We supply sample feeders to makers of combustion elemental analyzers, who fit them on top of their own instruments.
We need a pneumatic carousel autosampler that drops one tin capsule into the reactor for each analysis.

1. Volume: 120 a year. Factory cost: £1,800 or less.
2. Samples: folded tin capsules of 0.5 g, up to 10 mm in any direction. At least 45 are loaded at once.
3. Reactor: a vertical quartz tube, 18 mm outside. Its open end stands 23 mm above the analyzer's top and reaches 120 °C. The joint is made by hand, because spanners break quartz.
4. The analyzer's top may lie up to 2 mm low behind the reactor.
5. Room: 330 mm long, 250 wide and 190 high above the analyzer's top, without lines or anything lying beside it. Mass: 5 kg at most, all included.
6. Helium: carrier gas at up to 2 bar in 2 mm tube, and purge gas at 0.5 bar in 1/16 inch tube. The room must never be open to the reactor, and the air around a capsule must be swept off before it drops.
7. Compressed air: 3 bar, never above 4, from the analyzer's 5/2 valve through two 5 x 3 mm hoses to G1/8 ports. The analyzer sends and reads no other signal.
8. The capsule drops within 2 s of the valve switching.
9. The operator can watch the combustion from the front.
10. The loaded tray lifts off without tools, loses no capsules on the way to the balance, and goes back in one position only.
11. If someone holds the tray, it pushes with no more than 10 N at the samples.
12. The sample path can be cleaned with the sampler on the analyzer.
13. The purge can be switched off at a UK wall socket and closes if power fails. No more than 24 V reaches the sampler.
14. The maker is a turning and milling shop. There is no money for moulds or press tools, and one fitter assembles.

## Design

**Getting a capsule in without the room's air**

1. *What the analyzer allows.* It offers two air lines and reads nothing back. The sampler therefore has two states, rest and feed, and everything must follow from that one stroke. The loads are 4 bar of air, 2 bar of helium, a hot tube end and a hand on the tray.

2. *A sliding lock.* A rotary valve under the tray would need a drive of its own besides the tray's. I use a 22 mm slide with a 12 mm hole through it as the pocket; the bore is its floor. The pocket waits under the loading port, 100 mm from the spindle, and moves 35 mm to the drop port at 135. Purge helium rises through a 1.5 mm hole under the pocket and leaves by the throat, so the capsule is swept while it waits.

3. *Seals that hand over.* Three FKM O-rings sit 91, 109 and 144.5 mm from the spindle at rest. The first two span 18 + 2 = 20 mm, and the facing edges of the two ports are 21.5 mm apart. The rear ring has therefore left the loading port before the middle one meets the drop port. The rings are squeezed by 0.3 mm, so the port edges are ramped by 0.6.

**Moving the slide within 330 mm**

4. *Cylinder under the tray.* In front of the nose, the cylinder and its stop would add 90 mm to the 294, which is too long, and would block the slide's way out. Behind the body it ends 103.5 mm from the spindle, inside the tray's 109 mm radius.

5. *Bore.* The return is the hard stroke. I allow 100 N for seal friction, still to be tested. The rocker springs of decision 7 add (13 x 65.7 + 9 x 44.5) / 27.5 = 46 N. At 3 bar with a 12 mm rod, a 25 mm bore gives 113 N and fails; 32 gives 207 N, a thin margin for seals that stick after standing. A 40 mm bore gives 343 N. At 4 bar the wall round the bore, 5.8 mm at the barrel's side grooves, sees 0.4 x 20 / 5.8 = 1.4 MPa.

6. *End stops.* The piston stops on the front plate. On return the rod meets an M14 stud, which sets the pocket under the throat.

**Stepping the tray with no motor**

7. *Ratchet from the return stroke.* A motor needs a driver, a home sensor and a signal that the analyzer doesn't send, and it would eat into the £1,800. Instead, the slide's pin strikes a bent wire rocker near the end of the return. The rocker draws a pawl arm through a spring, and the pawl turns a 50-tooth wheel by 7.2 degrees. The step ends with 1.1 mm of slide travel left; throat and pocket then share 12 - 1.1 = 10.9 mm, enough for a 10 mm capsule.

8. *Torque.* The spring gives 9 N x 41 mm = 0.37 N m. At 27 mm/s the slide covers the step's 2.3 mm in 0.085 s. Half of that is spent speeding up, at 4 x 0.126 / 0.085² = 70 rad/s². With 0.0036 kg m² for all that turns, the tray needs 0.0036 x 70 = 0.25 N m, plus a few hundredths for friction. If the tray is held, the spring stretches to 13 N, or 13 x 41.3 / 100 = 5.4 N at the samples. The 3 mm wire then sees (13 x 38.2 + 9 x 17) / 2.65 = 245 MPa, low for hard-drawn 301, which breaks at some 1,500 MPa and bears about a third of that in lasting use.

9. *Ending the step.* A sprung ball would have to be forced over every place. A fixed horn instead stops the pawl and wedges it into the teeth. A second pawl, of the same shape, holds the wheel while the first goes back. Horn and second pawl sit on one adjustable brass block, which sets a sample hole over the throat.

**A tray that can be carried loaded**

10. *Tray.* Fifty 11.5 mm holes on a 200 mm circle leave webs of 1.06 mm and a 218 mm disc. Hollowed underneath, it weighs about 0.56 kg in aluminium; steel would weigh 1.6 kg of the 5 allowed.

11. *Floor.* A still plate hangs 0.15 mm under the disc, with one 12.2 mm port. Off the machine, a sprung catch locks it to the disc. On the way down, a conical key on the body finds the plate's slot before a cone on the wheel's bush draws the catch back. One driving pin, 22.5 mm off centre, allows only one position.

**The hot end and the view**

12. *Drop tube.* In stainless steel the 28 mm neck conducts 16 x 157 / 28 = 90 mW/K; aluminium would conduct ten times that into the body. The quartz enters 6 mm of a 7 mm socket. A knurled nut squeezes an FKM ring onto it; nitrile is near its limit at 120 °C.

13. *Sight.* A 3 mm quartz window closes the top of the drop bore, at 1.24 x 0.2 x 7² / 3² = 1.4 MPa. A polished 45 degree plug turns the view forward through an 11 mm tunnel. A second hole in the slide keeps the view open at rest.

14. *Hold-down.* Without brackets only the reactor joint would hold the sampler down. Pressing the tray's rear edge with 10 N lifts that joint with 10 x 132 / 112 = 12 N, and the helium lifts it with 51. Two brackets of 3 mm sheet, 25 mm behind the reactor's axis, tie the body to the analyzer's top and take 63 x 112 / 87 = 81 N between them. A heavier hand, with 100 N on the tray's side edge, turns the body by 100 x (0.109 - 0.0215) = 8.75 N m about a foot. The bracket on the other side then holds 8.75 / 0.0615 = 142 N and half of the helium's 51 x 112 / 87 = 66 N, together 175 N. That is 175 x 11 / 37 = 52 MPa at its bend, low for 5052-H32, which yields at about 190 MPa. Tightened to 2 N m, its two M4 screws hold 2 x 2500 x 0.15 = 750 N in their slots. The reactor joint is made first, then the brackets are screwed to the analyzer, and the slots at the body are tightened last, so that nothing draws the body down onto the quartz.

**Bought parts and lines**

15. I buy O-rings, window, screws, pins, clip, fittings, hoses, purge valve and adaptor. One banjo regulator throttles both strokes. The 24 V valve is open only while powered and draws 8 / 24 = 0.33 A from a 0.5 A plug-in adaptor. Valve and adaptor lie beside the analyzer.

**Making 120 a year from stock**

- Milled 6061, anodised: body, front plate, rear cap, pin guard, pawl arm. The body's holes all run along or square to its bore, so it needs no tilted set-ups.
- Turned 6061: piston, legs, window retainer, mirror plug and carousel, the last two also milled.
- 6063 profile, sawn and bored: barrel.
- Turned stainless: slide and piston rod, both also milled and ground; throat, plate key, feet, pressure washer, reactor nut; drop tube, also milled.
- Hardened 420: spindle and slide pin, turned and ground; ratchet wheel, turned, milled and ground; pawls, milled.
- Turned bronze: both bushes. Turned acetal: thrust washer and plate retainer, the latter also milled. Milled brass: detent block.
- Laser-cut sheet: floor plate, then faced; rocker cover; plate catch; brackets, then bent.
- Bent: rocker, with two drilled eyes, and carrier tube. Coiled: five springs.

**Assembly**

1. Bond throat and key into the body; fit window, retainer and mirror plug.
2. Build rod, seal, bush and piston into the front plate. Add barrel and cap, and pull all to the body with four M6 screws.
3. Fit the stud. Push the slide in from the nose, and fit its pin and guard. Set the stud.
4. Fit rocker, cover, stop pin and return spring.
5. Fit spindle, washer, arm, overload spring, wheel, clip, detent block and pawls.
6. Fit purge union, drop tube, legs, feet, lines, brackets and air fittings.
7. Build the tray with its floor and catch, and set it on the spindle.

For cleaning, shut off and vent the gases and the compressed air, then close the drop tube's valve and take off the cover, both asked for below. Take out the slide's pin and draw the slide from the nose by an M5 screw. This needs about 160 mm free in front.

**Check against the brief**

The model that follows doesn't yet have the three changes asked for below, the shut-off valve, the side cover and the catch's straight flanks; all must be in it before release.

1. Cost: not costed; to be worked out against the £1,800 before release. One cylinder for both motions, no electronics on the sampler, one pawl shape used twice and no tooling serve it.
2. Capsules and places: met; narrowest opening 10.9 mm while loading; 49 of the 50 places hold a capsule, and the one over the port stays empty.
3. Reactor: size and hand joint met; heat to be tested.
4. Low top: met; the feet screw out 2 mm with 12 mm of thread still engaged, and the brackets' slots give 3 mm.
5. Room: met without shut-off valve and side cover, 294 x 218 x 164.5 mm. Mass: met without them by estimate, under 4.5 kg (sampler under 4, valve and adaptor about 0.5); they may add at most 5 - 4.5 = 0.5 kg. Size and mass with both fitted are still to be checked.
6. Helium: a ring stands between room and reactor all along the stroke, but missed while the slide is out for cleaning, when the reactor is open. A full-bore shut-off valve low in the drop tube, fit for 120 °C and turned by a handle that stays cool enough to hold, must close the reactor first; it may add at most 190 - 164.5 = 25.5 mm of height, and how to clean below it has to be worked out. Leak rate and sweeping to be tested. At 2 bar the joint is lifted by 254 mm² x 0.2 = 51 N, too much to leave to the O-ring's grip and part of the weight; the brackets hold it once the analyzer has holes for them, to be tested.
7. Air: met, with G1/8 ports and no other signal.
8. Drop time: 35 / 27 = 1.3 s for the stroke by estimate; to be tested.
9. View: met in both slide positions.
10. Tray: met for lifting off and for its one position; not shown for losing no capsules. The catch's spring gives 0.5 N, and its tip tapers by 24 degrees a side, so friction aside a twist of 0.5 / tan 24° x 32 / 108 = 0.3 N at the floor plate's rim frees it. The catch must get straight flanks where it enters the notch; its hold against a hand that twists the floor plate is then to be tested.
11. Held tray: met, 5.4 N.
12. Cleaning: met down to the new shut-off valve; the drop tube is reached from above, with mirror plug and window out. Below the valve not yet met.
13. Purge: met; the adaptor plugs into the wall socket, and the valve closes without its 24 V.
14. Shop: met; no moulds or press tools, but laser cutting, sheet bending, springs, hardening, grinding and anodising are bought in.

What I accept, save where I name a change: the brackets need two M4 holes in the analyzer's top, 25 mm behind the reactor's axis and 40 mm to each side. The buyer has still to agree to them, and to confirm that the top bears the brackets' pull; without them only the reactor joint holds the sampler down. With no sensor, an empty place or a stuck capsule goes unnoticed. The rocker and pawl arm move uncovered; only the front part of the pin's track is guarded. A screwed-on sheet cover must close off all of these from the sides, save the end of the arm's hand lever. That end swings inward by 9 mm for a step, and how the thumb can follow it past the cover has to be worked out. From above the tray has to be their lid, as there is under 1 mm between the pawl screws and its floor. The compressed air must be shut off and vented before cover or tray comes off; that the springs don't shift the slide then is to be tested.

design.py (build123d, millimetres) builds the pieces and their assembly, and ends with product, the parts list, where each made piece names the folder of its shop programs. Its other words: bodies: what moves as one, the first standing still; joins: how the copies of a body hold; joints: a tree, each at 0 in the pose drawn; after: joints that move first; stops: copies that meet at the end of a range; followers: pushed along until they touch; springs: their two ends; cables: drawn only; order: each copy with the way it comes from, and how far; show: about six seconds of the product at work; stands: false if it is held, hung or bolted down; mounted: what a wall, door or bench holds; pushed: stays until it is moved on; part_of: the larger machine; in_place: wound, tied or threaded where it sits; yearly: how many are made in a year; spec: the ratings, loads, sizes and flows of such a product; drives: what moves each axis; tools: tool points with their payload. Part 1 of 3:

FILE: design.py
"""Pneumatic carousel autosampler for a combustion elemental analyzer.

An air cylinder moves a slide that carries one capsule from the carousel to the reactor.
On its way back a pin of the slide strikes a rocker, which draws the pawl arm round by a spring and so steps the carousel by one hole.
X runs from the cylinder to the nose, from the spindle; heights are taken from the slide's axis.
"""

from math import acos, asin, cos, degrees, pi, radians, sin, sqrt, tan

from build123d import *


AXIS_HEIGHT = 78
EDGE, FINE_EDGE = 0.5, 0.3

# Threads: diameter, pitch
M3, M4, M5, M6, M8, M14 = (3, 0.5), (4, 0.7), (5, 0.8), (6, 1), (8, 1.25), (14, 2)
M16_FINE, M18_FINE, M30_FINE = (16, 1), (18, 1), (30, 1)
G_EIGHTH = (9.728, 0.907)  # ISO 228 G1/8
M3_CLEAR, M4_CLEAR = 3.4, 4.5
RUN_OUT = 2.5  # pitches of tap drill beyond a blind thread
M6_RELIEF_D, M8_RELIEF_D, RELIEF_W, THREAD_LEAD = 4.6, 6.2, 2, 0.7
M4_RELIEF_D, M4_RELIEF_W = 2.9, 1.3
SEAL_LEAD = 30  # degrees, where an O-ring enters a bore
KNURL_PITCH, KNURL_DEPTH = 1.2, 0.2

# Carousel
PLACES = 50
STEP = 360 / PLACES
PLACE_AT_PORT = 36
SAMPLE_D, SAMPLE_R = 11.5, 100
DISC_D, DISC_T = 218, 10
RECESS_D, RECESS_DEPTH = 57, 1
HOLLOW_IN_D, HOLLOW_OUT_D, HOLLOW_DEPTH = 72, 180, 5
SPINDLE_D, DRIVE_PIN_D, DRIVE_PIN_L, DRIVE_PIN_R = 9, 6, 45, 22.5
RUNNING = 0.03  # play of a running fit, taken off the shaft
BOND = 0.03  # gap of a seat that is filled with retaining compound
DRIVE_SLOT_W, DRIVE_SLOT_L = 6.08, 6.5  # radial, so that pin and spindle don't fight
LAND, FUNNEL_D, PIN_FUNNEL_D = 1.5, 19, 9.5  # bore and slot bear on a short land, so that the disc can tilt as it is lifted
FLOOR_D, FLOOR_T, FLOOR_GAP, FLOOR_PLAY, FLOOR_PORT_D = 216, 1.5, 0.15, 0.3, 12.2
KEY_X, KEY_D, KEY_SET, KEY_H, KEY_CONE, KEY_TIP_D, KEY_SLOT_W, KEY_SLOT_L = 85, 5, 8, 6.5, 3.2, 1.5, 5.2, 6
RETAINER_D, RETAINER_FLANGE_D, RETAINER_BORE, RETAINER_T = 64, 74, 20, 4
RETAINER_SEAT_DEPTH, RETAINER_PLAY, RETAINER_PIN_HOLE = 1, 0.1, 8
RETAINER_FLANGE_T = RETAINER_T - RETAINER_SEAT_DEPTH - FLOOR_GAP - FLOOR_T
FUNNEL_DEPTH = DISC_T - RECESS_DEPTH - RETAINER_SEAT_DEPTH - LAND
NOTCH_W, NOTCH_DEPTH = 2.1, 1.4  # one for each place, in the floor plate's bore
CATCH_T, CATCH_W, CATCH_RING_D, CATCH_TAIL, CATCH_PLAY = 2.28, 3, 24, 18, 0.2
CATCH_TIP_W, CATCH_TAPER, CATCH_ROOM_D, CATCH_SPRING_L, CATCH_SEAT_R = 1.2, 2, 29, 10.5, 0.6
CATCH_CLEAR = 0.4  # drawn back, its tip lies so far inside the boss on which the floor plate runs
CATCH_REACH = (RETAINER_D - CATCH_PLAY) / 2 - CATCH_CLEAR
RETAINER_SCREW_R, RETAINER_SCREWS, RETAINER_THREAD, RETAINER_SINK_D = 20, 3, 5, 6.9
SINK_HEAD_D = 6.72  # ISO 10642 M3
RETAINER_SCREW_START = 180 / RETAINER_SCREWS

# Body
BODY_W = 55
BODY_REAR, BLOCK_FRONT, NOSE_END = -13, 146, 185
DECK, TOP, UNDER = 29, 42, -24
DECK_END = 80
HEEL_END, HEEL_R = 45, 9.525  # the rear is as deep as it is high, and runs out in a cove
TOP_R = 6
NOSE_D, LOBE_R, LOBE_BLEND, ROOT_R = 54.5, 7.75, 10.5, 10
SIGHT_Z, SIGHT_D = 34, 11
DROP_X = 135
STROKE = DROP_X - SAMPLE_R
BORE_D, BORE_LEAD = 22, 0.8
PATH_D, DROP_PORT_D = 12, 12.5  # the sample path widens downward
THROAT_D, THROAT_L, THROAT_MOUTH = 15, 26, 0.6
PORT_BREAK = 0.6  # twice the squeeze of the seals that cross the ports
PURGE_BREAK, PURGE_BREAK_ANGLE, PURGE_BREAK_Z = 0.9, 60, 0.2 - BORE_D / 2
PURGE_D, PURGE_THREAD, PURGE_STUB, PURGE_WASHER_T = 1.5, 7, 6.5, 1
DROP_SEAL_D, DROP_SEAL_DEPTH, DROP_THREAD, DROP_CORE = 17, 2.2, 10.4, 12
TRACK_W, TRACK_REAR, TRACK_SPARE = 5.1, -3, 1  # slot for the slide's pin, which also vents the bore

# Sight: a quartz window closes the drop bore, and a mirror above it looks along the lobe
SIGHT_PORT_D, WINDOW_D, WINDOW_T, WINDOW_PLAY = 10, 16, 3, 0.2
WINDOW_Z, WINDOW_SEAL_D, WINDOW_SEAT_H = 15.2, 14, 1
FACE_SEAL_DEPTH = 1.15  # for a cord of 1.5
WINDOW_RING_H, WINDOW_RING_NOSE, WINDOW_RING_HEX, CUSHION_T = 8, 3, 10, 0.5
WINDOW_THREAD_END = WINDOW_Z + WINDOW_SEAT_H + RUN_OUT * M18_FINE[1]
PLUG_D, PLUG_BORE, PLUG_BORE_Z, PLUG_L = 18, 18.1, 27, 14
PLUG_HEAD_D, PLUG_HEAD_H = 19.5, 1.2
MIRROR_REACH = 7.2
PLUG_SCREW_Z, PLUG_SCREW_L = 38, 16

# Cylinder
PLATE_T, BARREL_L, CAP_T = 14, 45, 14
BARREL_FRONT = BODY_REAR - PLATE_T
BARREL_REAR = BARREL_FRONT - BARREL_L
CAP_REAR = BARREL_REAR - CAP_T
CAP_D, CAP_FLATS, CAP_CHAMFER = 76, 60, 0.2
BARREL_R, FLUTE_AT, FLUTE_W, FLUTE_DEPTH, FLUTE_R = 4, 13.2, 10, 3.5, 1.5
TIE_PITCH, TIE_HOLE, TIE_HEAD_D, TIE_HEAD_DEPTH, TIE_L, TIE_THREAD = 44.5, 6.6, 11, 7, 75, 11
SPARE_Y, SPARE_Z = 30, 12.7
CYLINDER_D, SPIGOT_H, SPIGOT_BORE, SPIGOT_PLAY = 40, 1, 34, 0.08
END_SEAL_IN_D, END_SEAL_OUT_D = 42.6, 46.6
DUCT_D, DUCT_R, DUCT_PAST, PORT_THREAD, PORT_REACH = 3, 15, 1, 8, 15.5
FRONT_PORT_X, REAR_PORT_X = PLATE_T / 2, CAP_T / 2  # so that the sealing washers lie wholly on the flats
STUD_L, STUD_END, STUD_SEAL_D, STUD_BOSS_D = 35, -103.5, 18, 20
STUD_WASHER_T, STUD_NUT_AF, STUD_NUT_H = 2.5, 22, 9
PISTON_D, PISTON_T, PISTON_GROOVE_D, PISTON_GROOVE_W = 39.6, 7, 35.5, 3.5
HUB_D, HUB_H, HUB_ROOM_D, HUB_ROOM_DEPTH, STUD_ROOM_D, STUD_ROOM_DEPTH = 16, 6, 17, 5.4, 15.5, 1.8
PISTON_KEY_D, PISTON_KEY_R, PISTON_KEY_DEPTH = 3, 11, 4
PISTON_SEAT_D = 8.2  # takes the O-ring in the rod's thread relief
PISTON_FRONT = BARREL_FRONT - SPIGOT_H - STROKE
ROD_D, ROD_REAR = 12, STUD_END + STUD_L
ROD_SHOULDER = PISTON_FRONT + HUB_H
ROD_TAIL = ROD_SHOULDER - ROD_REAR
ROD_NOSE_D, ROD_NOSE_L, TONGUE_T = 10, 14, 5
ROD_FLOAT = 0.2  # keeps the rod's bush and the slide's bore from fighting
ROD_HOLE, ROD_SEAL_D, ROD_SEAL_W = 12.3, 15.4, 2.6
BUSH_D, BUSH_L, BUSH_PILOT_L, BUSH_END_PLAY = 25, 4, 7.5, 0.1

# Indexing
WIRE_D, WIRE_BEND, WIRE_GROOVE_W, WIRE_GROOVE_DEPTH = 3, 6, 3.175, 3.1
ROCKER_Z = -DECK + WIRE_D / 2
ROCKER_Y = -34
ROCKER_KNEE, ROCKER_LEAN, ROCKER_TOP, HOOK_Y, HOOK_H, EYE_D = 11, 15, 40.5, 8, 12, 1.4
HOOK_HOLE_D, HOOK_HOLE_X, HOOK_HOLE_Y, HOOK_HOLE_DEPTH, HOOK_SLOT_L, HOOK_SLOT_DEPTH = 9, 1, 6.3, 8, 3, 6.5
ROCKER_SWING = 9.4
STOP_D, STOP_L, STOP_Z, PIN_DEPTH = 3, 16, 7.5, 6
STOP_X = round((WIRE_D + STOP_D) / 2 / cos(radians(ROCKER_SWING)) + (STOP_Z - ROCKER_Z) * tan(radians(ROCKER_SWING)), 2)
COVER_REAR, COVER_FRONT, COVER_T = -5, 15, 3.04
COVER_SCREW_X, COVER_SCREW_Y, COVER_THREAD = 9, 15, 8.5
POST_D, POST_L, POST_NECK, BODY_POST_X, ARM_POST_X, RETURN_Z, LINK_Z = 3, 16, 14.1, 43, 52, 17, 38.2
THRUST_D, THRUST_BORE, THRUST_T, THRUST_PLAY = 24, 9.2, 4.8, 0.15
WHEEL_Z = DECK + THRUST_T
WHEEL_H, WHEEL_BOSS_D, WHEEL_ROOT_R, WHEEL_BORE = 7.2, 56, 0.8, 12
TOOTH_TIP_R, TOOTH_ROOT_R, TOOTH_T, TOOTH_LAND, TOOTH_FILLET = 34, 31.2, 3.4, 0.7, 0.8  # the land in degrees
CONE_D, CONE_TIP_D, CONE_RIM, CONE_H = 19, 14.4, 1.9, 6.2  # head of the wheel's bush
DISC_Z = WHEEL_Z + WHEEL_H + RETAINER_T - RETAINER_SEAT_DEPTH
SPINDLE_TOP, SPINDLE_TAPER, SPINDLE_TIP_D = 86.5, 7, 6
SPINDLE_EASE, SPINDLE_EASE_Z = 0.2, DISC_Z + DISC_T - RECESS_DEPTH  # play of the disc once it is off its seat
SPINDLE_PILOT, SPINDLE_STUD, TOMMY_D = 8, 8, 2.5
CLIP_GROOVE_D, CLIP_GROOVE_W, CLIP_Z = 7, 0.95, WHEEL_Z + WHEEL_H + CONE_H + 0.3  # DIN 6799 size 7

# One pawl drives and a second holds. Each is drawn with its carrier at a tooth gap on +x, and turned round the spindle to its place.
PAWL_TURN, LASH = 4 * STEP, 0.4  # degrees; the holding pawl drops in so much before the step ends
CLICK_TURN = LASH - 3 * STEP
PAWL_X, PAWL_Y, PAWL_T, PAWL_HUB_R, PAWL_HOLE, PAWL_SCREW_L = 34, 23.5, 4.8, 4, 4.1, 4
PAWL_TIP_R, PAWL_LEAN, PAWL_THROAT_X, PAWL_THROAT_R = 0.9, 52, 35, 2  # its finger leans nearly as the ramp of a tooth
PAWL_SPRING_Y, PAWL_SPRING_L, PAWL_SEAT_D, PAWL_SEAT_DEPTH, ADJUSTER_L, ADJUSTER_THREAD = 13, 9, 3, 2, 4, 6
PAWL_SPRING_X = PAWL_X + PAWL_HUB_R - PAWL_SEAT_DEPTH
PAWL_SWING, PAWL_PLAY = 7, 0.1
ARM_T, ARM_HUB_R, ARM_ROOT_R, ARM_CORNER_R, WING_ROOT, WING_Y = 4.5, 17, 6, 1, 29, 28.5
LUG_X, LUG_END, LUG_W, LUG_H = 40.5, 49.5, 9, 10.8
LUG_Y = PAWL_SPRING_Y - LUG_W / 2
PAWL_Z = DECK + ARM_T
PAWL_SPRING_Z = PAWL_Z + PAWL_T / 2
OVERTRAVEL = 2.5  # of the rocker, after the arm has stopped; the stud's setting changes it by 1.1 either way
STRIKE_X = WIRE_D / 2 + OVERTRAVEL
LEVER_CORNERS = [(STRIKE_X, 0), (STRIKE_X, -46), (66, -56), (72, -48)]
DETENT_END, DETENT_Y, DETENT_CLEAR, DETENT_R, HORN_X = 60, 33.5, 0.8, 0.5, 28.5
DETENT_SCREW_XS, DETENT_SCREW_Y, DETENT_SCREW_L, DETENT_THREAD = (41, 56), 29.5, 12, 8.5
DETENT_SLOT_W, DETENT_SLOT_L, DETENT_SLOT_TURN = 3.2, 4, 135  # this way, horn and holding pawl shift alike

# Springs: wire, outside, active coils, free length
PAWL_SPRING = (0.25, 2.6, 10, 12)  # 1 N
RETURN_SPRING = (0.6, 5, 24, 24)  # 5 to 9 N
OVERLOAD_SPRING = (0.7, 6, 28, 29)  # 9 N while it steps the disc, 13 N if the disc is held
CATCH_SPRING = (0.25, 2.4, 12, 14)  # 0.5 to 1 N

# Slide
SLIDE_REAR, SLIDE_TIP, SLIDE_PLAY = -4, NOSE_END - STROKE, 0.06
RING_OFFSET, TIP_RING_X, RING_GROOVE_D, RING_GROOVE_W = 9, 144.5, 18.6, 2.6
RING_XS = (SAMPLE_R - RING_OFFSET, SAMPLE_R + RING_OFFSET, TIP_RING_X)
FORK_DEPTH, FORK_LEAD, PULL_THREAD, TURN_SLOT_W, TURN_SLOT_L = 15, 1, 6, 2.4, 16
SLIDE_PIN_D, SLIDE_PIN_END, SLIDE_PIN_LEAD = 5, -37.5, 0.25
SLIDE_PIN_SEAT, SLIDE_PIN_STUD, DRIVER_SLOT_W, DRIVER_SLOT_DEPTH = 4.3, 6, 1.2, 1.5
SLIDE_PIN_X = (WIRE_D + SLIDE_PIN_D) / 2
TRACK_FRONT = SLIDE_PIN_X + STROKE + TRACK_SPARE
GUARD_REAR, GUARD_FRONT, GUARD_UNDER, GUARD_TOP, GUARD_T, GUARD_R = 11, 46, -4.5, 9.5, 12.5, 1
CHANNEL_W, CHANNEL_DEPTH, GUARD_SCREW_XS, GUARD_SCREW_Z, GUARD_THREAD = 6, 11, (16, 38), 6.3, 5

# Legs
LEG_X, LEG_Y, LEG_D, LEG_L = 23, 21.5, 12, 32
LEG_STUD, LEG_THREAD, FOOT_STUD, FOOT_THREAD = 10, 11.5, 14, 16
FOOT_H = AXIS_HEIGHT - DECK - LEG_L
FOOT_D, FOOT_RIM, FOOT_GRIP = 21, 1.5, 8.5

# Brackets between body and analyzer, of the same sheet and with the same thread as the rocker's cover
BRACKET_X, BRACKET_W, BRACKET_H, BRACKET_END, BRACKET_BEND = 110, 24, 73, 48, 3
BRACKET_SCREW_X, BRACKET_SCREW_Z, BRACKET_SLOT_L = 7, -14, 10.5
BRACKET_HOLE_Y, BRACKET_HOLE_W, BRACKET_HOLE_L = 40, 5.5, 8.5

# Reactor joint, for a quartz tube of 18 mm
NECK_D, NECK_L = 19, 28
DROP_BORE, DROP_SPIGOT, DROP_RELIEF_D = 12.7, 9, 14.6
NECK_FLATS, NECK_FLATS_Z, NECK_FLATS_L = 17, -6, 8  # for a spanner
SOCKET_L, SOCKET_D, SOCKET_DEPTH, REACTOR_SEAL_D, REACTOR_SEAL_DEPTH = 9, 18.5, 7, 23, 3.5
SOCKET_END = UNDER - NECK_L - SOCKET_L
PRESSER_D, PRESSER_BORE, PRESSER_T, NUT_TRAVEL = 22.8, 18.5, 3, 1.5
NUT_D, NUT_H, NUT_CHAMFER, NUT_KNURL_FROM, NUT_KNURL_TO = 38, 13, 1.2, 1.5, 8.5
NUT_FLOOR, NUT_RELIEF_D, NUT_RELIEF_W = 2, 30.4, 2.5
PRESSER_Z = SOCKET_END - NUT_TRAVEL
NUT_Z = PRESSER_Z - NUT_FLOOR
INLET_Z, INLET_D, INLET_DEPTH, INLET_DUCT_D = -44, 5, 2.2, 1.5
CARRIER_D, CARRIER_WALL, CARRIER_BEND = 2, 0.5, 5
CARRIER_PATH = [(DROP_X, -17, AXIS_HEIGHT + INLET_Z), (DROP_X, -28, AXIS_HEIGHT + INLET_Z), (161, -35, 38), (46, -69, -0.1), (42, -4, 35), (58, 34, 27), (95, 34, 50), (160, 34, 52), (162, 30, 27), (170, 33, 16)]

# Air fittings
BANJO_SPACER_H, BANJO_RING_H, BANJO_WASHER_H, BANJO_HEAD_H, BANJO_D, BANJO_TURN = 6, 14.5, 1, 4.5, 14, -58
BANJO_REACH, FITTING_REACH, FITTING_WASHER_H, HOSE_D = 21, 16, 0.8, 5

# The purge valve and its adaptor lie on the bench
VALVE_PLACE = Pos(332, -66, 53.8) * Rot(0, 0, -59) * Rot(0, 28, 0)
VALVE_W, VALVE_FOOT, VALVE_PORT_Z, VALVE_PORT_REACH = 26, -54, -42, 33
COIL_W, COIL_BACK, COIL_FRONT, COIL_UNDER, COIL_TOP, COIL_SEAM = 30, 16, -26, -17, 19, -13
PLUG_SIDE, PLUG_BACK, PLUG_FRONT, GLAND_TOP = 28, -33, -62, 36  # DIN 43650 A
ADAPTOR_L, ADAPTOR_W, ADAPTOR_H, ADAPTOR_LID, ADAPTOR_DRAFT, ADAPTOR_CROWN = 86, 47, 35, 6, 5, 300
ADAPTOR_PLACE = Pos(182, -164, ADAPTOR_W / 2 * cos(radians(ADAPTOR_DRAFT))) * Rot(0, 0, -12) * Rot(ADAPTOR_DRAFT, 0, 0)
LEAD_D = 4
EARTH_X, PIN_PITCH, SHIELD_H = -28, 22.2, 6  # BS 1363

ABOVE, BELOW = (Align.CENTER, Align.CENTER, Align.MIN), (Align.CENTER, Align.CENTER, Align.MAX)
TO_NOSE, TO_REAR, TO_NEAR, TO_FAR, DOWN = Rot(0, 90, 0), Rot(0, -90, 0), Rot(90, 0, 0), Rot(-90, 0, 0), Rot(180, 0, 0)


def polar(r, angle):
    return Vector(r * cos(radians(angle)), r * sin(radians(angle)))


def tap_drill(thread):
    return round(thread[0] - thread[1], 1)


def seated(r):
    """Centre of a circle that touches the steep face and the ramp of a tooth gap."""
    return Vector(TOOTH_ROOT_R + r / tan(radians(GAP_ANGLE / 2)), r)


def leg_y(z):
    """The rocker's long leg leans out, to pass the ratchet wheel."""
    return ROCKER_Y - (z - ROCKER_KNEE) * tan(radians(ROCKER_LEAN))


RAMP = (polar(TOOTH_TIP_R, STEP - TOOTH_LAND) - Vector(TOOTH_ROOT_R, 0)).normalized()
GAP_ANGLE = degrees(acos(RAMP.X))
PAWL_TIP = seated(PAWL_TIP_R) + RAMP * PAWL_PLAY  # where the horn has pinched it against the ramp
PAWL_CHEEK = PAWL_TIP + polar(PAWL_TIP_R, PAWL_LEAN - 90)  # where its front flank begins
CLICK_LIFT = round(LASH * PAWL_TIP.X / tan(radians(GAP_ANGLE)) / (PAWL_Y - PAWL_TIP.Y), 2)  # degrees, on the ramp
DISC_TURN = -PLACE_AT_PORT * STEP
RETURN_Y, LINK_Y = leg_y(RETURN_Z), leg_y(LINK_Z)
ARM_POST = Vector(ARM_POST_X, LINK_Y).rotate(Axis.Z, -PAWL_TURN)
ARM_SWING = round(degrees(asin(-LINK_Y / ARM_POST.length) - asin((BODY_W + POST_D) / 2 / ARM_POST.length)), 2)  # until its post meets the body
LEVER_RATIO = (PAWL_Z - ROCKER_Z) / -ROCKER_Z
STEP_ENDS = round(OVERTRAVEL / LEVER_RATIO, 2)  # of the slide's travel
STEP_BEGINS = round((OVERTRAVEL - leg_y(PAWL_Z) * tan(radians(STEP))) / LEVER_RATIO, 2)

TIES = [(y * TIE_PITCH / 2, z * TIE_PITCH / 2) for y in (-1, 1) for z in (-1, 1)]
SPARES = [(y * SPARE_Y, z * SPARE_Z) for y in (-1, 1) for z in (-1, 1)]
LEGS = [(LEG_X, side * LEG_Y) for side in (-1, 1)]
COVER_SCREWS = [(COVER_SCREW_X, side * COVER_SCREW_Y) for side in (-1, 1)]
BRACKET_SCREWS = [Pos(BRACKET_X + k * BRACKET_SCREW_X, side * BODY_W / 2, BRACKET_SCREW_Z) * turn for side, turn in ((-1, TO_NEAR), (1, TO_FAR)) for k in (-1, 1)]
DETENT_SCREWS = [tuple(Vector(x, DETENT_SCREW_Y).rotate(Axis.Z, CLICK_TURN))[:2] for x in DETENT_SCREW_XS]
RETURN_SPRING_L, OVERLOAD_SPRING_L = (x - (WIRE_D + POST_D) / 2 for x in (BODY_POST_X, ARM_POST_X))


def half_section(*points):
    """Sketch of a turned piece, as (radius, z)."""
    with BuildSketch(Plane.XZ) as section:
        Polygon(*points, align=None)
    return section.sketch


def hexagon(across_flats, z=0):
    with BuildSketch(Plane.XY.offset(z)) as section:
        RegularPolygon(across_flats / 2, 6, major_radius=False)
    return section.sketch


def pocket(d, depth):
    """Flat-bottomed hole down from the current locations."""
    Cylinder(d / 2, depth, align=BELOW, mode=Mode.SUBTRACT)


def drilled(d, depth):
    """Hole with a drill's point, down from the current locations."""
    pocket(d, depth)
    with Locations((0, 0, -depth)):
        Cone(0, d / 2, d / 2 / tan(radians(70)), align=BELOW, mode=Mode.SUBTRACT)


def tapped(thread, depth):
    pocket(thread[0], depth)
    drilled(tap_drill(thread), depth + RUN_OUT * thread[1])


def lead_in(d, size=EDGE, angle=45):
    Cone(d / 2, d / 2 + size, size / tan(radians(angle)), align=BELOW, mode=Mode.SUBTRACT)


def funnel(d, mouth, depth):
    """A wide hole down from the current locations, which closes to d at 45 degrees."""
    pocket(mouth, depth - (mouth - d) / 2)
    with Locations((0, 0, (mouth - d) / 2 - depth)):
        lead_in(d, (mouth - d) / 2)


def straight_knurl(d, z0, z1):
    with Locations((0, 0, z0)), PolarLocations(d / 2, round(pi * d / KNURL_PITCH)):
        Box(KNURL_DEPTH * sqrt(2), KNURL_DEPTH * sqrt(2), z1 - z0, rotation=(0, 0, 45), align=ABOVE, mode=Mode.SUBTRACT)


def diamond_knurl(d, z0, z1):
    """Rows of pits, each row half a pitch on from the last."""
    count, w = round(pi * d / KNURL_PITCH), 0.4 * KNURL_PITCH
    mouth = Wire.make_polygon([(d / 2, w, 0), (d / 2, 0, 2 * w), (d / 2, -w, 0), (d / 2, 0, -2 * w)])
    pit = Solid.make_loft([mouth, Vertex(d / 2 - KNURL_DEPTH, 0, 0)], ruled=True)
    with Locations(*[Pos(0, 0, z0 + row * KNURL_PITCH) * Rot(0, 0, (k + row / 2) * 360 / count) for row in range(1, round((z1 - z0) / KNURL_PITCH)) for k in range(count)]):
        add(pit, mode=Mode.SUBTRACT)


def port_rim(d, angle):
    """Where the broken edge of a port runs out on top of the slide's bore."""
    rim = polar(d / 2 + PORT_BREAK, angle)
    return rim + Vector(0, 0, sqrt((BORE_D / 2) ** 2 - rim.Y**2))


def port_break(d):
    """What is cut from the edge of a port on top of the slide's bore: a ramp of 45 degrees all round."""
    angles, past = range(0, 360, 15), 0.2
    rings = [[polar(d / 2 - past, a) + Vector(0, 0, BORE_D / 4) for a in angles],
             [port_rim(d, a) + polar(past, a) - Vector(0, 0, past) for a in angles],
             [port_rim(d, a) + (Vector(0, 0, 1) - polar(1, a)) * (PORT_BREAK + past) for a in angles],
             [polar(d / 2 - past, a) + Vector(0, 0, BORE_D) for a in angles]]
    return Solid.make_loft([Wire([Edge.make_spline(ring, periodic=True, parameters=list(range(len(ring) + 1)))]) for ring in rings], ruled=True)


def stud_outline(thread, relief_d, length, relief_w=RELIEF_W):
    """Half section of a threaded end, from its shoulder at z = 0 to its tip."""
    r, lead = thread[0] / 2, thread[0] / 2 - relief_d / 2
    return [(relief_d / 2, 0), (relief_d / 2, relief_w), (r, relief_w), (r, length - lead), (r - lead, length), (0, length)]


def nose_profile():
    """The nose seen from the front: a round, a lobe on top, and a blend on each side."""
    big, small = NOSE_D / 2 + LOBE_BLEND, LOBE_R + LOBE_BLEND
    height = (big**2 - small**2 + SIGHT_Z**2) / (2 * SIGHT_Z)
    centre, lobe = Vector(sqrt(big**2 - height**2), height), Vector(0, SIGHT_Z)
    low, high = centre * (NOSE_D / 2 / big), lobe + (centre - lobe) * (LOBE_R / small)
    with BuildSketch(Plane.YZ.offset(BLOCK_FRONT)) as profile:
        with BuildLine():
            ThreePointArc((-low.X, low.Y), (0, -NOSE_D / 2), low)
            RadiusArc(low, high, LOBE_BLEND)
            ThreePointArc(high, (0, SIGHT_Z + LOBE_R), (-high.X, high.Y))
            RadiusArc((-high.X, high.Y), (-low.X, low.Y), LOBE_BLEND)
        make_face()
    return profile.sketch


def make_body():
    """Every edge that the slide's seals cross is a ramp; bore and seals get a film of PFPE grease."""
    with BuildPart() as body:
        # Nose, blended into the block
        with Locations((BODY_REAR, 0, 0)):
            Box(BLOCK_FRONT - BODY_REAR, 2 * BODY_W, 3 * TOP, align=(Align.MIN, Align.CENTER, Align.CENTER))
        extrude(nose_profile(), NOSE_END - BLOCK_FRONT, dir=(1, 0, 0))
        fillet(body.faces().filter_by(Axis.X).sort_by(Axis.X)[1].inner_wires()[0].edges(), ROOT_R)
        chamfer(body.faces().sort_by(Axis.X)[-1].edges(), EDGE)
        # Outline from the front and from the side
        with BuildSketch(Plane.YZ.offset(BODY_REAR)) as front:
            with Locations((0, TOP)):
                Rectangle(BODY_W, TOP + DECK, align=(Align.CENTER, Align.MAX))
            fillet(front.vertices().group_by(Axis.Y)[-1], TOP_R)
        extrude(amount=NOSE_END - BODY_REAR, mode=Mode.INTERSECT)
        with BuildSketch(Plane.XZ):
            with Locations((BODY_REAR, DECK)):
                Rectangle(DECK_END - BODY_REAR, TOP, align=Align.MIN)
            with Locations((HEEL_END, UNDER - HEEL_R)):
                Circle(HEEL_R)
                Rectangle(NOSE_END, 2 * HEEL_R, align=(Align.MIN, Align.CENTER))
        extrude(amount=BODY_W, both=True, mode=Mode.SUBTRACT)
        # Slide bore, tie screws and sight tunnel
        with Locations(Pos(BODY_REAR, 0, 0) * TO_REAR):
            pocket(BORE_D, NOSE_END - BODY_REAR)
            lead_in(BORE_D)
        with Locations(*[Pos(BODY_REAR, y, z) * TO_REAR for y, z in TIES]):
            tapped(M6, TIE_THREAD)
        with Locations(Pos(NOSE_END, 0, 0) * TO_NOSE):
            lead_in(BORE_D, BORE_LEAD, SEAL_LEAD)
        with Locations(Pos(NOSE_END, 0, SIGHT_Z) * TO_NOSE):
            pocket(SIGHT_D, NOSE_END - DROP_X)
            lead_in(SIGHT_D)
        # From the top: loading port, window seat, floor plate's key, spindle, detent
        with Locations((SAMPLE_R, 0, TOP)):
            pocket(THROAT_D, THROAT_L)
            pocket(PATH_D, TOP)
            lead_in(THROAT_D)
        with Locations((DROP_X, 0, TOP)):
            pocket(PLUG_BORE, TOP - PLUG_BORE_Z)
            pocket(M18_FINE[0], TOP - WINDOW_THREAD_END)
            pocket(tap_drill(M18_FINE), TOP - WINDOW_Z - WINDOW_SEAT_H)
            pocket(WINDOW_D + WINDOW_PLAY, TOP - WINDOW_Z)
            pocket(WINDOW_SEAL_D, TOP - WINDOW_Z + FACE_SEAL_DEPTH)
            pocket(SIGHT_PORT_D, TOP)
        with Locations((KEY_X, 0, TOP)):
            pocket(KEY_D, KEY_SET)
            lead_in(KEY_D, FINE_EDGE)
        with Locations((0, 0, DECK)):
            pocket(SPINDLE_D, SPINDLE_PILOT)
            pocket(M6[0], DECK)
            lead_in(SPINDLE_D)
        with Locations(*[(x, y, DECK) for x, y in DETENT_SCREWS]):
            tapped(M3, DETENT_THREAD)
        # From below: drop port, purge port, legs, rocker
        with Locations(Pos(DROP_X, 0, UNDER) * DOWN):
            pocket(DROP_SEAL_D, DROP_SEAL_DEPTH)
            pocket(M16_FINE[0], DROP_THREAD)
            pocket(tap_drill(M16_FINE), DROP_CORE)
            pocket(DROP_PORT_D, -UNDER)
            lead_in(DROP_SEAL_D, FINE_EDGE)
        with Locations(Pos(SAMPLE_R, 0, UNDER) * DOWN):
            tapped(M5, PURGE_THREAD)
            pocket(PURGE_D, -UNDER)
        with Locations(*[Pos(x, y, -DECK) * DOWN for x, y in LEGS]):
            tapped(M6, LEG_THREAD)
        with Locations(*[Pos(x, y, -DECK) * DOWN for x, y in COVER_SCREWS]):
            tapped(M4, COVER_THREAD)
        with Locations(Pos(HOOK_HOLE_X, HOOK_HOLE_Y, -DECK) * DOWN):
            pocket(HOOK_HOLE_D, HOOK_HOLE_DEPTH)
        with BuildSketch(Plane.XY.offset(HOOK_HOLE_DEPTH - DECK)):
            with Locations((HOOK_HOLE_X, HOOK_Y)):
                SlotCenterToCenter(HOOK_SLOT_L, WIRE_GROOVE_W)
        extrude(amount=HOOK_SLOT_DEPTH, mode=Mode.SUBTRACT)
        with Locations((0, HOOK_HOLE_Y, -DECK)):
            Box(WIRE_GROOVE_W, BODY_W, WIRE_GROOVE_DEPTH, align=(Align.CENTER, Align.MAX, Align.MIN), mode=Mode.SUBTRACT)
        # From the near side: the pin's track, its guard, plug screw, rocker stop, spring post
        with BuildSketch(Plane.XZ):
            with Locations(((TRACK_REAR + TRACK_FRONT) / 2, 0)):
                SlotCenterToCenter(TRACK_FRONT - TRACK_REAR, TRACK_W)
        extrude(amount=BODY_W / 2, mode=Mode.SUBTRACT)
        with Locations(*[Pos(x, -BODY_W / 2, GUARD_SCREW_Z) * TO_NEAR for x in GUARD_SCREW_XS]):
            tapped(M3, GUARD_THREAD)
        with Locations(Pos(DROP_X, -BODY_W / 2, PLUG_SCREW_Z) * TO_NEAR):
            pocket(M5[0], BODY_W / 2)
        with Locations(Pos(STOP_X, -BODY_W / 2, STOP_Z) * TO_NEAR):
            drilled(STOP_D, PIN_DEPTH)
        with Locations(Pos(BODY_POST_X, -BODY_W / 2, RETURN_Z) * TO_NEAR):
            drilled(POST_D, PIN_DEPTH)
        # From both sides: brackets
        with Locations(*BRACKET_SCREWS):
            tapped(M4, COVER_THREAD)
        # Inside the bore: the edges of the ports
        for d, place in ((PATH_D, Pos(SAMPLE_R, 0)), (SIGHT_PORT_D, Pos(DROP_X, 0)), (DROP_PORT_D, Pos(DROP_X, 0) * DOWN)):
            with Locations(place):
                add(port_break(d), mode=Mode.SUBTRACT)
        with Locations((SAMPLE_R, 0, PURGE_BREAK_Z)):
            lead_in(PURGE_D, PURGE_BREAK, PURGE_BREAK_ANGLE)
    return body.part


def make_sleeve(outside, bore, length, edge=FINE_EDGE):
    """A bush or washer with its edges broken."""
    with BuildPart() as sleeve:
        Cylinder(outside / 2, length, align=ABOVE)
        Hole(bore / 2)
        if edge:
            chamfer(sleeve.edges().filter_by(GeomType.CIRCLE), edge)
    return sleeve.part


def make_throat():
    with BuildPart() as throat:
        Cylinder((THROAT_D - BOND) / 2, THROAT_L, align=BELOW)
        chamfer(throat.edges().sort_by(Axis.Z)[0], EDGE)
        Hole(PATH_D / 2)
        lead_in(PATH_D, THROAT_MOUTH)
    return throat.part


def make_plate_key():
    """Its cone finds the floor plate's slot before the catch lets go, and it keeps the plate from turning."""
    r = (KEY_D - BOND) / 2
    with BuildPart() as key:
        revolve(half_section((0, -KEY_SET), (r - FINE_EDGE, -KEY_SET), (r, FINE_EDGE - KEY_SET), (r, KEY_H - KEY_CONE), (KEY_TIP_D / 2, KEY_H), (0, KEY_H)), Axis.Z)
    return key.part


def make_window_retainer():
    """Its plain nose reaches the window while its thread is still clear of the tap's lead."""
    with BuildPart() as ring:
        with Locations((0, 0, WINDOW_RING_NOSE)):
            Cylinder(M18_FINE[0] / 2, WINDOW_RING_H - WINDOW_RING_NOSE, align=ABOVE)
        chamfer(ring.edges().filter_by(GeomType.CIRCLE), THREAD_LEAD)
        Cylinder(WINDOW_D / 2, WINDOW_RING_NOSE, align=ABOVE)
        extrude(hexagon(WINDOW_RING_HEX), WINDOW_RING_H, mode=Mode.SUBTRACT)
    return ring.part


def make_mirror_plug():
    """The polished slope turns the view from the drop bore into the sight tunnel."""
    with BuildPart() as plug:
        Cylinder(PLUG_HEAD_D / 2, PLUG_HEAD_H, align=ABOVE)
        Cylinder(PLUG_D / 2, PLUG_L, align=BELOW)
        chamfer(plug.edges().sort_by(Axis.Z)[0], EDGE)
        with Locations(Pos(MIRROR_REACH, 0, SIGHT_Z - TOP + MIRROR_REACH) * Rot(0, 135, 0)):
            Box(2 * PLUG_D, 2 * PLUG_D, PLUG_D, align=(Align.MIN, Align.CENTER, Align.MIN), mode=Mode.SUBTRACT)
    return plug.part


def make_slide():
    """Lies along z; its +x side is the underside. A blade in its tip turns it until its fork takes the rod's tongue and its hole faces the track.
    With its pin out, a screw in its tip draws it out of the nose for cleaning."""
    length, r = SLIDE_TIP - SLIDE_REAR, (BORE_D - SLIDE_PLAY) / 2
    with BuildPart() as slide:
        Cylinder(r, length, align=ABOVE)
        chamfer(slide.edges().filter_by(GeomType.CIRCLE), EDGE)
        with BuildSketch(Plane.XZ):
            with Locations(*[(RING_GROOVE_D / 2, x - SLIDE_REAR) for x in RING_XS]):
                Rectangle(BORE_D, RING_GROOVE_W, align=(Align.MIN, Align.CENTER))
        revolve(axis=Axis.Z, mode=Mode.SUBTRACT)
        with Locations(Pos(-r, 0, SAMPLE_R - SLIDE_REAR) * TO_REAR):
            pocket(PATH_D, BORE_D)
            lead_in(PATH_D)  # lets the stud be set 0.5 either way
        with Locations(Pos(0, 0, DROP_X - SLIDE_REAR) * TO_NOSE):
            Hole(SIGHT_PORT_D / 2)
        with BuildSketch(Plane.YZ):
            Rectangle(TONGUE_T + ROD_FLOAT, FORK_DEPTH, align=(Align.CENTER, Align.MIN))
            RegularPolygon((TONGUE_T + ROD_FLOAT) / 2 + FORK_LEAD, 4)
        extrude(amount=r, both=True, mode=Mode.SUBTRACT)
        with Locations(Pos(0, -r, SLIDE_PIN_X - SLIDE_REAR) * TO_NEAR):
            pocket(SLIDE_PIN_D, r + SLIDE_PIN_SEAT)
            pocket(M4[0], BORE_D)
            lead_in(SLIDE_PIN_D, FORK_LEAD)
        with Locations((0, 0, length)):
            tapped(M5, PULL_THREAD)
        with BuildSketch(Plane.XY.offset(length)):
            SlotOverall(TURN_SLOT_L, TURN_SLOT_W)
        extrude(amount=-DRIVER_SLOT_DEPTH, mode=Mode.SUBTRACT)
    return slide.part


def make_slide_pin():
    """Couples slide and rod, keeps the pocket upright, and strikes the rocker. Its origin is its shoulder."""
    r, length = (SLIDE_PIN_D - RUNNING) / 2, SLIDE_PIN_SEAT - SLIDE_PIN_END
    stud = [(radius, -z) for radius, z in stud_outline(M4, M4_RELIEF_D, SLIDE_PIN_STUD, M4_RELIEF_W)]
    with BuildPart() as pin:
        revolve(half_section(*stud[::-1], (r - SLIDE_PIN_LEAD, 0), (r, SLIDE_PIN_LEAD), (r, length - EDGE), (r - EDGE, length), (0, length)), Axis.Z)
        with Locations((0, 0, length)):
            Box(SLIDE_PIN_D, DRIVER_SLOT_W, DRIVER_SLOT_DEPTH, align=BELOW, mode=Mode.SUBTRACT)
    return pin.part


def guard_profile():
    with BuildSketch() as profile:
        with Locations((GUARD_REAR, GUARD_UNDER)):
            RectangleRounded(GUARD_FRONT - GUARD_REAR, GUARD_TOP - GUARD_UNDER, GUARD_R, align=Align.MIN)
    return profile.sketch


def make_pin_guard():
    """Keeps fingers off the slide's pin and dust out of its track; z = 0 lies on the body."""
    with BuildPart() as guard:
        extrude(guard_profile(), GUARD_T)
        with BuildSketch():
            with Locations((TRACK_FRONT / 2, 0)):
                SlotCenterToCenter(TRACK_FRONT, CHANNEL_W)
        extrude(amount=CHANNEL_DEPTH, mode=Mode.SUBTRACT)
        with Locations(*[(x, GUARD_SCREW_Z) for x in GUARD_SCREW_XS]):
            Hole(M3_CLEAR / 2)
    return guard.part


def make_piston_rod():
    """Its tongue lies in the slide's fork, which lines up the holes for the pin."""
    length, r = SLIDE_REAR - ROD_SHOULDER, (ROD_D - RUNNING) / 2
    tail = [(radius, -z) for radius, z in stud_outline(M8, M8_RELIEF_D, ROD_TAIL)]
    with BuildPart() as rod:
        revolve(half_section(*tail[::-1], (r - EDGE, 0), (r, 3 * EDGE), (r, length - EDGE), (r - EDGE, length), (0, length)), Axis.Z)
        with Locations((0, 0, length)):
            Cylinder(ROD_NOSE_D / 2, ROD_NOSE_L, align=ABOVE)
        chamfer(rod.edges().sort_by(Axis.Z)[-1], EDGE)
        with BuildSketch(Plane.YZ):
            with Locations((0, length)):
                Rectangle(ROD_D, ROD_NOSE_L, align=(Align.CENTER, Align.MIN))
                Rectangle(TONGUE_T, ROD_NOSE_L, align=(Align.CENTER, Align.MIN), mode=Mode.SUBTRACT)
        extrude(amount=r, both=True, mode=Mode.SUBTRACT)
        with Locations(*[Pos(0, 0, SLIDE_PIN_X - ROD_SHOULDER) * side * Pos(0, 0, TONGUE_T / 2) for side in (TO_NEAR, TO_FAR)]):
            pocket(SLIDE_PIN_D + ROD_FLOAT, TONGUE_T / 2)
            lead_in(SLIDE_PIN_D + ROD_FLOAT)
    return rod.part


def make_piston():
    with BuildPart() as piston:
        Cylinder(PISTON_D / 2, PISTON_T, align=ABOVE)
        chamfer(piston.edges().filter_by(GeomType.CIRCLE), FINE_EDGE)
        Cylinder(HUB_D / 2, PISTON_T + HUB_H, align=ABOVE)
        chamfer(piston.edges().sort_by(Axis.Z)[-1], FINE_EDGE)
        with BuildSketch(Plane.XZ):
            with Locations((PISTON_GROOVE_D / 2, PISTON_T / 2)):
                Rectangle(PISTON_D, PISTON_GROOVE_W, align=(Align.MIN, Align.CENTER))
        revolve(axis=Axis.Z, mode=Mode.SUBTRACT)
        Hole(M8[0] / 2)
        with Locations((0, 0, PISTON_T + HUB_H)):
            pocket(PISTON_SEAT_D, RELIEF_W)
            lead_in(PISTON_SEAT_D, FINE_EDGE)
        with Locations(DOWN):
            pocket(STUD_ROOM_D, STUD_ROOM_DEPTH)
            with PolarLocations(PISTON_KEY_R, 2):
                drilled(PISTON_KEY_D, PISTON_KEY_DEPTH)  # for a pin spanner
    return piston.part


def make_rod_bush():
    """Its flange is shut in between front plate and body; its pilot centres the cylinder on the slide's bore."""
    with BuildPart() as bush:
        Cylinder((BORE_D - 2 * RUNNING) / 2, BUSH_PILOT_L, align=ABOVE)
        Cylinder((BUSH_D - RUNNING) / 2, BUSH_L - BUSH_END_PLAY, align=BELOW)
        Hole(ROD_D / 2)
        ends = bush.faces().sort_by(Axis.Z)
        chamfer([ends[0].outer_wire().edge(), *ends[-1].edges()], EDGE)
    return bush.part


def barrel_seat():
    """Spigot and O-ring groove for the barrel, on the current face of an end plate."""
    pocket(END_SEAL_OUT_D, FACE_SEAL_DEPTH)
    Cylinder(END_SEAL_IN_D / 2, FACE_SEAL_DEPTH, align=BELOW)
    Cylinder((CYLINDER_D - SPIGOT_PLAY) / 2, SPIGOT_H, align=ABOVE)
    Cylinder(SPIGOT_BORE / 2, SPIGOT_H, align=ABOVE, mode=Mode.SUBTRACT)


def air_port(width):
    """G1/8 port, drilled on to meet its duct."""
    pocket(G_EIGHTH[0], PORT_THREAD)
    drilled(tap_drill(G_EIGHTH), width / 2 - PORT_REACH)


def make_front_plate():
    with BuildPart() as plate:
        Box(PLATE_T, BODY_W, 2 * DECK, align=(Align.MIN, Align.CENTER, Align.CENTER))
        with Locations(TO_REAR):
            barrel_seat()
            pocket(HUB_ROOM_D, HUB_ROOM_DEPTH)
            Hole(ROD_HOLE / 2)
        with Locations(Pos(PLATE_T, 0, 0) * TO_NOSE):
            pocket(BUSH_D, BUSH_L)
            pocket(ROD_SEAL_D, BUSH_L + ROD_SEAL_W)
            lead_in(BUSH_D)
        with Locations(*[Pos(0, y, z) * TO_REAR for y, z in TIES]):
            Hole(TIE_HOLE / 2)
        with Locations(Pos(FRONT_PORT_X, -BODY_W / 2, 0) * TO_NEAR):
            air_port(BODY_W)
        with Locations(Pos(0, -DUCT_R, 0) * TO_REAR):
            pocket(DUCT_D, FRONT_PORT_X + DUCT_PAST)
    return plate.part


def barrel_profile():
    with BuildSketch(Plane.YZ) as profile:
        RectangleRounded(BODY_W, 2 * DECK, BARREL_R)
        with GridLocations(BODY_W, 2 * FLUTE_AT, 2, 2):
            RectangleRounded(2 * FLUTE_DEPTH, FLUTE_W, FLUTE_R, mode=Mode.SUBTRACT)
        with Locations(*TIES):
            Circle(TIE_HOLE / 2, mode=Mode.SUBTRACT)
    return profile.sketch


def make_barrel():
    with BuildPart() as barrel:
        extrude(barrel_profile(), BARREL_L)
        with Locations(TO_REAR, Pos(BARREL_L, 0, 0) * TO_NOSE):
            pocket(CYLINDER_D, BARREL_L)
            lead_in(CYLINDER_D)
    return barrel.part


def cap_profile():
    with BuildSketch(Plane.YZ) as profile:
        Circle(CAP_D / 2)
        Rectangle(CAP_D + 2, CAP_FLATS, mode=Mode.INTERSECT)
    return profile.sketch


def make_rear_cap():
    with BuildPart() as cap:
        extrude(cap_profile(), CAP_T)
        chamfer(cap.faces().sort_by(Axis.X)[0].edges(), CAP_CHAMFER)
        with Locations(Pos(CAP_T, 0, 0) * TO_NOSE):
            barrel_seat()
            Cylinder(STUD_BOSS_D / 2, SPIGOT_H, align=ABOVE)
        with Locations(TO_REAR):
            Hole(M14[0] / 2)
        with Locations(*[Pos(0, y, z) * TO_REAR for y, z in TIES]):
            CounterBoreHole(TIE_HOLE / 2, TIE_HEAD_D / 2, TIE_HEAD_DEPTH)
        with Locations(*[Pos(0, y, z) * TO_REAR for y, z in SPARES]):
            Hole(TIE_HOLE / 2)
            lead_in(TIE_HOLE)
        with Locations(Pos(REAR_PORT_X, 0, -CAP_FLATS / 2) * DOWN):
            air_port(CAP_FLATS)
        with Locations(Pos(CAP_T, 0, -DUCT_R) * TO_NOSE):
            pocket(DUCT_D, CAP_T - REAR_PORT_X + DUCT_PAST)
    return cap.part


ROCKER_PATH = [(0, HOOK_Y, HOOK_H), (0, HOOK_Y, 0), (0, ROCKER_Y, 0), (0, ROCKER_Y, ROCKER_KNEE - ROCKER_Z), (0, leg_y(ROCKER_TOP), ROCKER_TOP - ROCKER_Z)]
ROCKER_EYES = [Pos(0, leg_y(z), z - ROCKER_Z) * Rot(ROCKER_LEAN, 0, 0) * TO_NEAR for z in (RETURN_Z, LINK_Z)]


def make_bent(points, d, radius, wall=0):
    with BuildPart() as wire:
        with BuildLine() as path:
            FilletPolyline(*points, radius=radius)
        with BuildSketch(Plane(points[0], z_dir=Vector(points[1]) - Vector(points[0]))):
            Circle(d / 2)
            if wall:
                Circle(d / 2 - wall, mode=Mode.SUBTRACT)
        sweep(path=path.wire())
    return wire.part


def make_rocker():
    """The slide's pin strikes the long leg, in whose eyes the two springs hang; the hook keeps it from shifting sideways."""
    wire = make_bent(ROCKER_PATH, WIRE_D, WIRE_BEND)
    with BuildPart() as rocker:
        add(wire)
        with Locations(*ROCKER_EYES):
            Cylinder(EYE_D / 2, 2 * WIRE_D, mode=Mode.SUBTRACT)
    return rocker.part


def make_rocker_cover():
    with BuildPart() as cover:
        with BuildSketch():
            with Locations(((COVER_REAR + COVER_FRONT) / 2, 0)):
                RectangleRounded(COVER_FRONT - COVER_REAR, BODY_W, 1)
            with Locations(*COVER_SCREWS):
                Circle(M4_CLEAR / 2, mode=Mode.SUBTRACT)
        extrude(amount=COVER_T)
    return cover.part


def touch(point, r, side):
    """Where a line from point touches a circle round the origin."""
    return (point.normalized() * r).rotate(Axis.Z, side * degrees(acos(r / point.length)))


def pawl_seat():
    """A pawl's pivot, and the hole in the lug through which its spring goes in."""
    with Locations((PAWL_X, PAWL_Y)):
        Hole(M3[0] / 2)
    with Locations(Pos(LUG_END, PAWL_SPRING_Y, PAWL_SPRING_Z - DECK) * TO_NOSE):
        pocket(M4[0], ADJUSTER_THREAD)
        pocket(tap_drill(M4), LUG_END - LUG_X)


def lug_profile():
    with BuildSketch() as profile:
        with Locations((LUG_X, LUG_Y)):
            Rectangle(LUG_END - LUG_X, LUG_W, align=Align.MIN)
    return profile.sketch


def arm_profile(root_r=ARM_ROOT_R):
    root = Vector(WING_ROOT, WING_Y)
    wing = [Vector(0, LUG_Y), Vector(LUG_END, LUG_Y), Vector(LUG_END, WING_Y), root, touch(root, ARM_HUB_R, 1)]
    lever = [Vector(corner).rotate(Axis.Z, -PAWL_TURN) for corner in LEVER_CORNERS]
    with BuildSketch() as profile:
        Circle(ARM_HUB_R)
        Polygon(*wing, align=None)
        Polygon(*lever, align=None)
        fillet([v for v in profile.vertices() if Vector(v).length > ARM_HUB_R + 1], ARM_CORNER_R)
        fillet([v for v in profile.vertices() if Vector(v).length < ARM_HUB_R + 1 and v.Y < LUG_Y + 1], root_r)
    return profile.sketch


def make_pawl_arm():
    """Swings round the thrust washer, greased. The overload spring draws it after the rocker, and the rocker pushes it back.
    A thumb on the end of its lever steps the disc by hand."""
    outline, lug = arm_profile(), lug_profile()
    with BuildPart() as arm:
        extrude(lug, LUG_H)
        extrude(outline, LUG_H, mode=Mode.INTERSECT)
        extrude(outline, ARM_T)
        Hole(THRUST_D / 2)
        with Locations(DOWN):
            lead_in(THRUST_D)
        with Locations(ARM_POST):
            Hole(POST_D / 2)
        pawl_seat()
    return arm.part


def pawl_profile():
    """Its origin is its pivot."""
    tip, cheek = PAWL_TIP - Vector(PAWL_X, PAWL_Y), PAWL_CHEEK - Vector(PAWL_X, PAWL_Y)
    heel = tip + polar(PAWL_TIP_R, PAWL_LEAN + 90)
    elbow = cheek + polar((PAWL_HUB_R - cheek.X) / cos(radians(PAWL_LEAN)), PAWL_LEAN)
    throat = heel + polar((PAWL_THROAT_X - PAWL_X - heel.X) / cos(radians(PAWL_LEAN)), PAWL_LEAN)
    with BuildSketch() as profile:
        Circle(PAWL_HUB_R)
        Polygon(cheek, elbow, (PAWL_HUB_R, 0), touch(throat, PAWL_HUB_R, -1), throat, heel, align=None)
        with Locations(tip):
            Circle(PAWL_TIP_R)
        fillet([profile.vertices().sort_by_distance(corner)[0] for corner in (elbow, throat)], PAWL_THROAT_R)
    return profile.sketch


def make_pawl():
    with BuildPart() as pawl:
        extrude(pawl_profile(), PAWL_T)
        Hole(PAWL_HOLE / 2)
        with Locations(Pos(PAWL_HUB_R, PAWL_SPRING_Y - PAWL_Y, PAWL_T / 2) * TO_NOSE):
            pocket(PAWL_SEAT_D, PAWL_SEAT_DEPTH)
    return pawl.part


def ratchet_profile():
    corners = [(TOOTH_TIP_R, -TOOTH_LAND), (TOOTH_TIP_R, 0), (TOOTH_ROOT_R, 0)]
    with BuildSketch() as profile:
        Polygon(*[tuple(polar(r, k * STEP + a))[:2] for k in range(PLACES) for r, a in corners], align=None)
        fillet([v for v in profile.vertices() if Vector(v).length < TOOTH_ROOT_R + 1], TOOTH_FILLET)
    return profile.sketch


def make_ratchet_wheel():
    with BuildPart() as wheel:
        Cylinder(WHEEL_BOSS_D / 2, WHEEL_H, align=ABOVE)
        chamfer(wheel.edges().sort_by(Axis.Z)[-1], EDGE)
        extrude(ratchet_profile(), TOOTH_T)
        fillet(wheel.faces().filter_by(Axis.Z).sort_by(Axis.Z)[1].inner_wires()[0].edges(), WHEEL_ROOT_R)
        Hole(WHEEL_BORE / 2)
        with Locations((0, 0, WHEEL_H)):
            lead_in(WHEEL_BORE)
        with Locations((DRIVE_PIN_R, 0)):
            Hole((DRIVE_PIN_D + BOND) / 2)
    return wheel.part

def make_wheel_bush():
    """Its cone draws the floor plate's catch back as the disc comes down."""
    r, top = (WHEEL_BORE - BOND) / 2, WHEEL_H + CONE_H
    with BuildPart() as bush:
        revolve(half_section((0, 0), (r - FINE_EDGE, 0), (r, FINE_EDGE), (r, WHEEL_H), (CONE_D / 2, WHEEL_H), (CONE_D / 2, WHEEL_H + CONE_RIM), (CONE_TIP_D / 2, top), (0, top)), Axis.Z)
        Hole(SPINDLE_D / 2)
        with Locations(DOWN, (0, 0, top)):
            lead_in(SPINDLE_D, FINE_EDGE)
    return bush.part


def make_thrust_washer():
    """Carries the wheel, and is the journal of the pawl arm."""
    return make_sleeve(THRUST_D - THRUST_PLAY, THRUST_BORE, THRUST_T)


SPINDLE_FOOT = DECK - SPINDLE_PILOT


def make_spindle():
    r, length = (SPINDLE_D - RUNNING) / 2, SPINDLE_TOP - SPINDLE_FOOT
    eased, seat = (SPINDLE_D - SPINDLE_EASE) / 2, SPINDLE_EASE_Z - SPINDLE_FOOT
    stud = [(radius, -z) for radius, z in stud_outline(M6, M6_RELIEF_D, SPINDLE_STUD)]
    with BuildPart() as spindle:
        revolve(half_section(*stud[::-1], (r - FINE_EDGE, 0), (r, FINE_EDGE), (r, seat), (eased, seat + EDGE), (eased, length - SPINDLE_TAPER), (SPINDLE_TIP_D / 2, length), (0, length)), Axis.Z)
        with BuildSketch(Plane.XZ):
            with Locations((CLIP_GROOVE_D / 2, CLIP_Z - SPINDLE_FOOT)):
                Rectangle(SPINDLE_D, CLIP_GROOVE_W, align=Align.MIN)
        revolve(axis=Axis.Z, mode=Mode.SUBTRACT)
        with Locations(Pos(0, 0, SPINDLE_PILOT + THRUST_T / 2) * TO_NEAR):
            Hole(TOMMY_D / 2)  # for a tommy bar
    return spindle.part


def detent_profile():
    """Its horn lies along the front flank of the driving pawl."""
    cheek, flank = PAWL_CHEEK.rotate(Axis.Z, PAWL_TURN - CLICK_TURN), PAWL_LEAN + PAWL_TURN - CLICK_TURN
    horn = cheek + polar((DETENT_Y - cheek.Y) / sin(radians(flank)), flank)
    with BuildSketch() as profile:
        Polygon((cheek.X, LUG_Y), (DETENT_END, LUG_Y), (DETENT_END, DETENT_Y), horn, cheek, align=None)
        Circle(TOOTH_TIP_R + DETENT_CLEAR, mode=Mode.SUBTRACT)
        fillet(profile.vertices(), DETENT_R)
    return profile.sketch


def make_detent_block():
    """Carries the holding pawl. Its horn ends each step: it stops the driving pawl and wedges it into the teeth, so that the disc cannot run on.
    Shifted in its slots, it sets a sample hole over the throat."""
    outline, lug = detent_profile(), lug_profile()
    with BuildPart() as block:
        extrude(outline, LUG_H)
        with Locations((HORN_X, 0, ARM_T)):
            Box(DETENT_END, DETENT_END, LUG_H, align=Align.MIN, mode=Mode.SUBTRACT)
        extrude(lug, LUG_H)
        with BuildSketch():
            with Locations(*[(x, DETENT_SCREW_Y) for x in DETENT_SCREW_XS]):
                SlotOverall(DETENT_SLOT_L, DETENT_SLOT_W, rotation=DETENT_SLOT_TURN)
        extrude(amount=ARM_T, mode=Mode.SUBTRACT)
        pawl_seat()
    return block.part


def make_spring(spring, length):
    wire, outside = spring[:2]
    return make_sleeve(outside, outside - 2 * wire, length, edge=0)


def make_pawl_spring():
    return make_spring(PAWL_SPRING, PAWL_SPRING_L)


def make_catch_spring():
    return make_spring(CATCH_SPRING, CATCH_SPRING_L)


def make_return_spring():
    # Its two hooks, in the rocker's eye and the post's neck, are left off
    return make_spring(RETURN_SPRING, RETURN_SPRING_L)


def make_overload_spring():
    # Its two hooks, in the rocker's eye and the post's neck, are left off
    return make_spring(OVERLOAD_SPRING, OVERLOAD_SPRING_L)
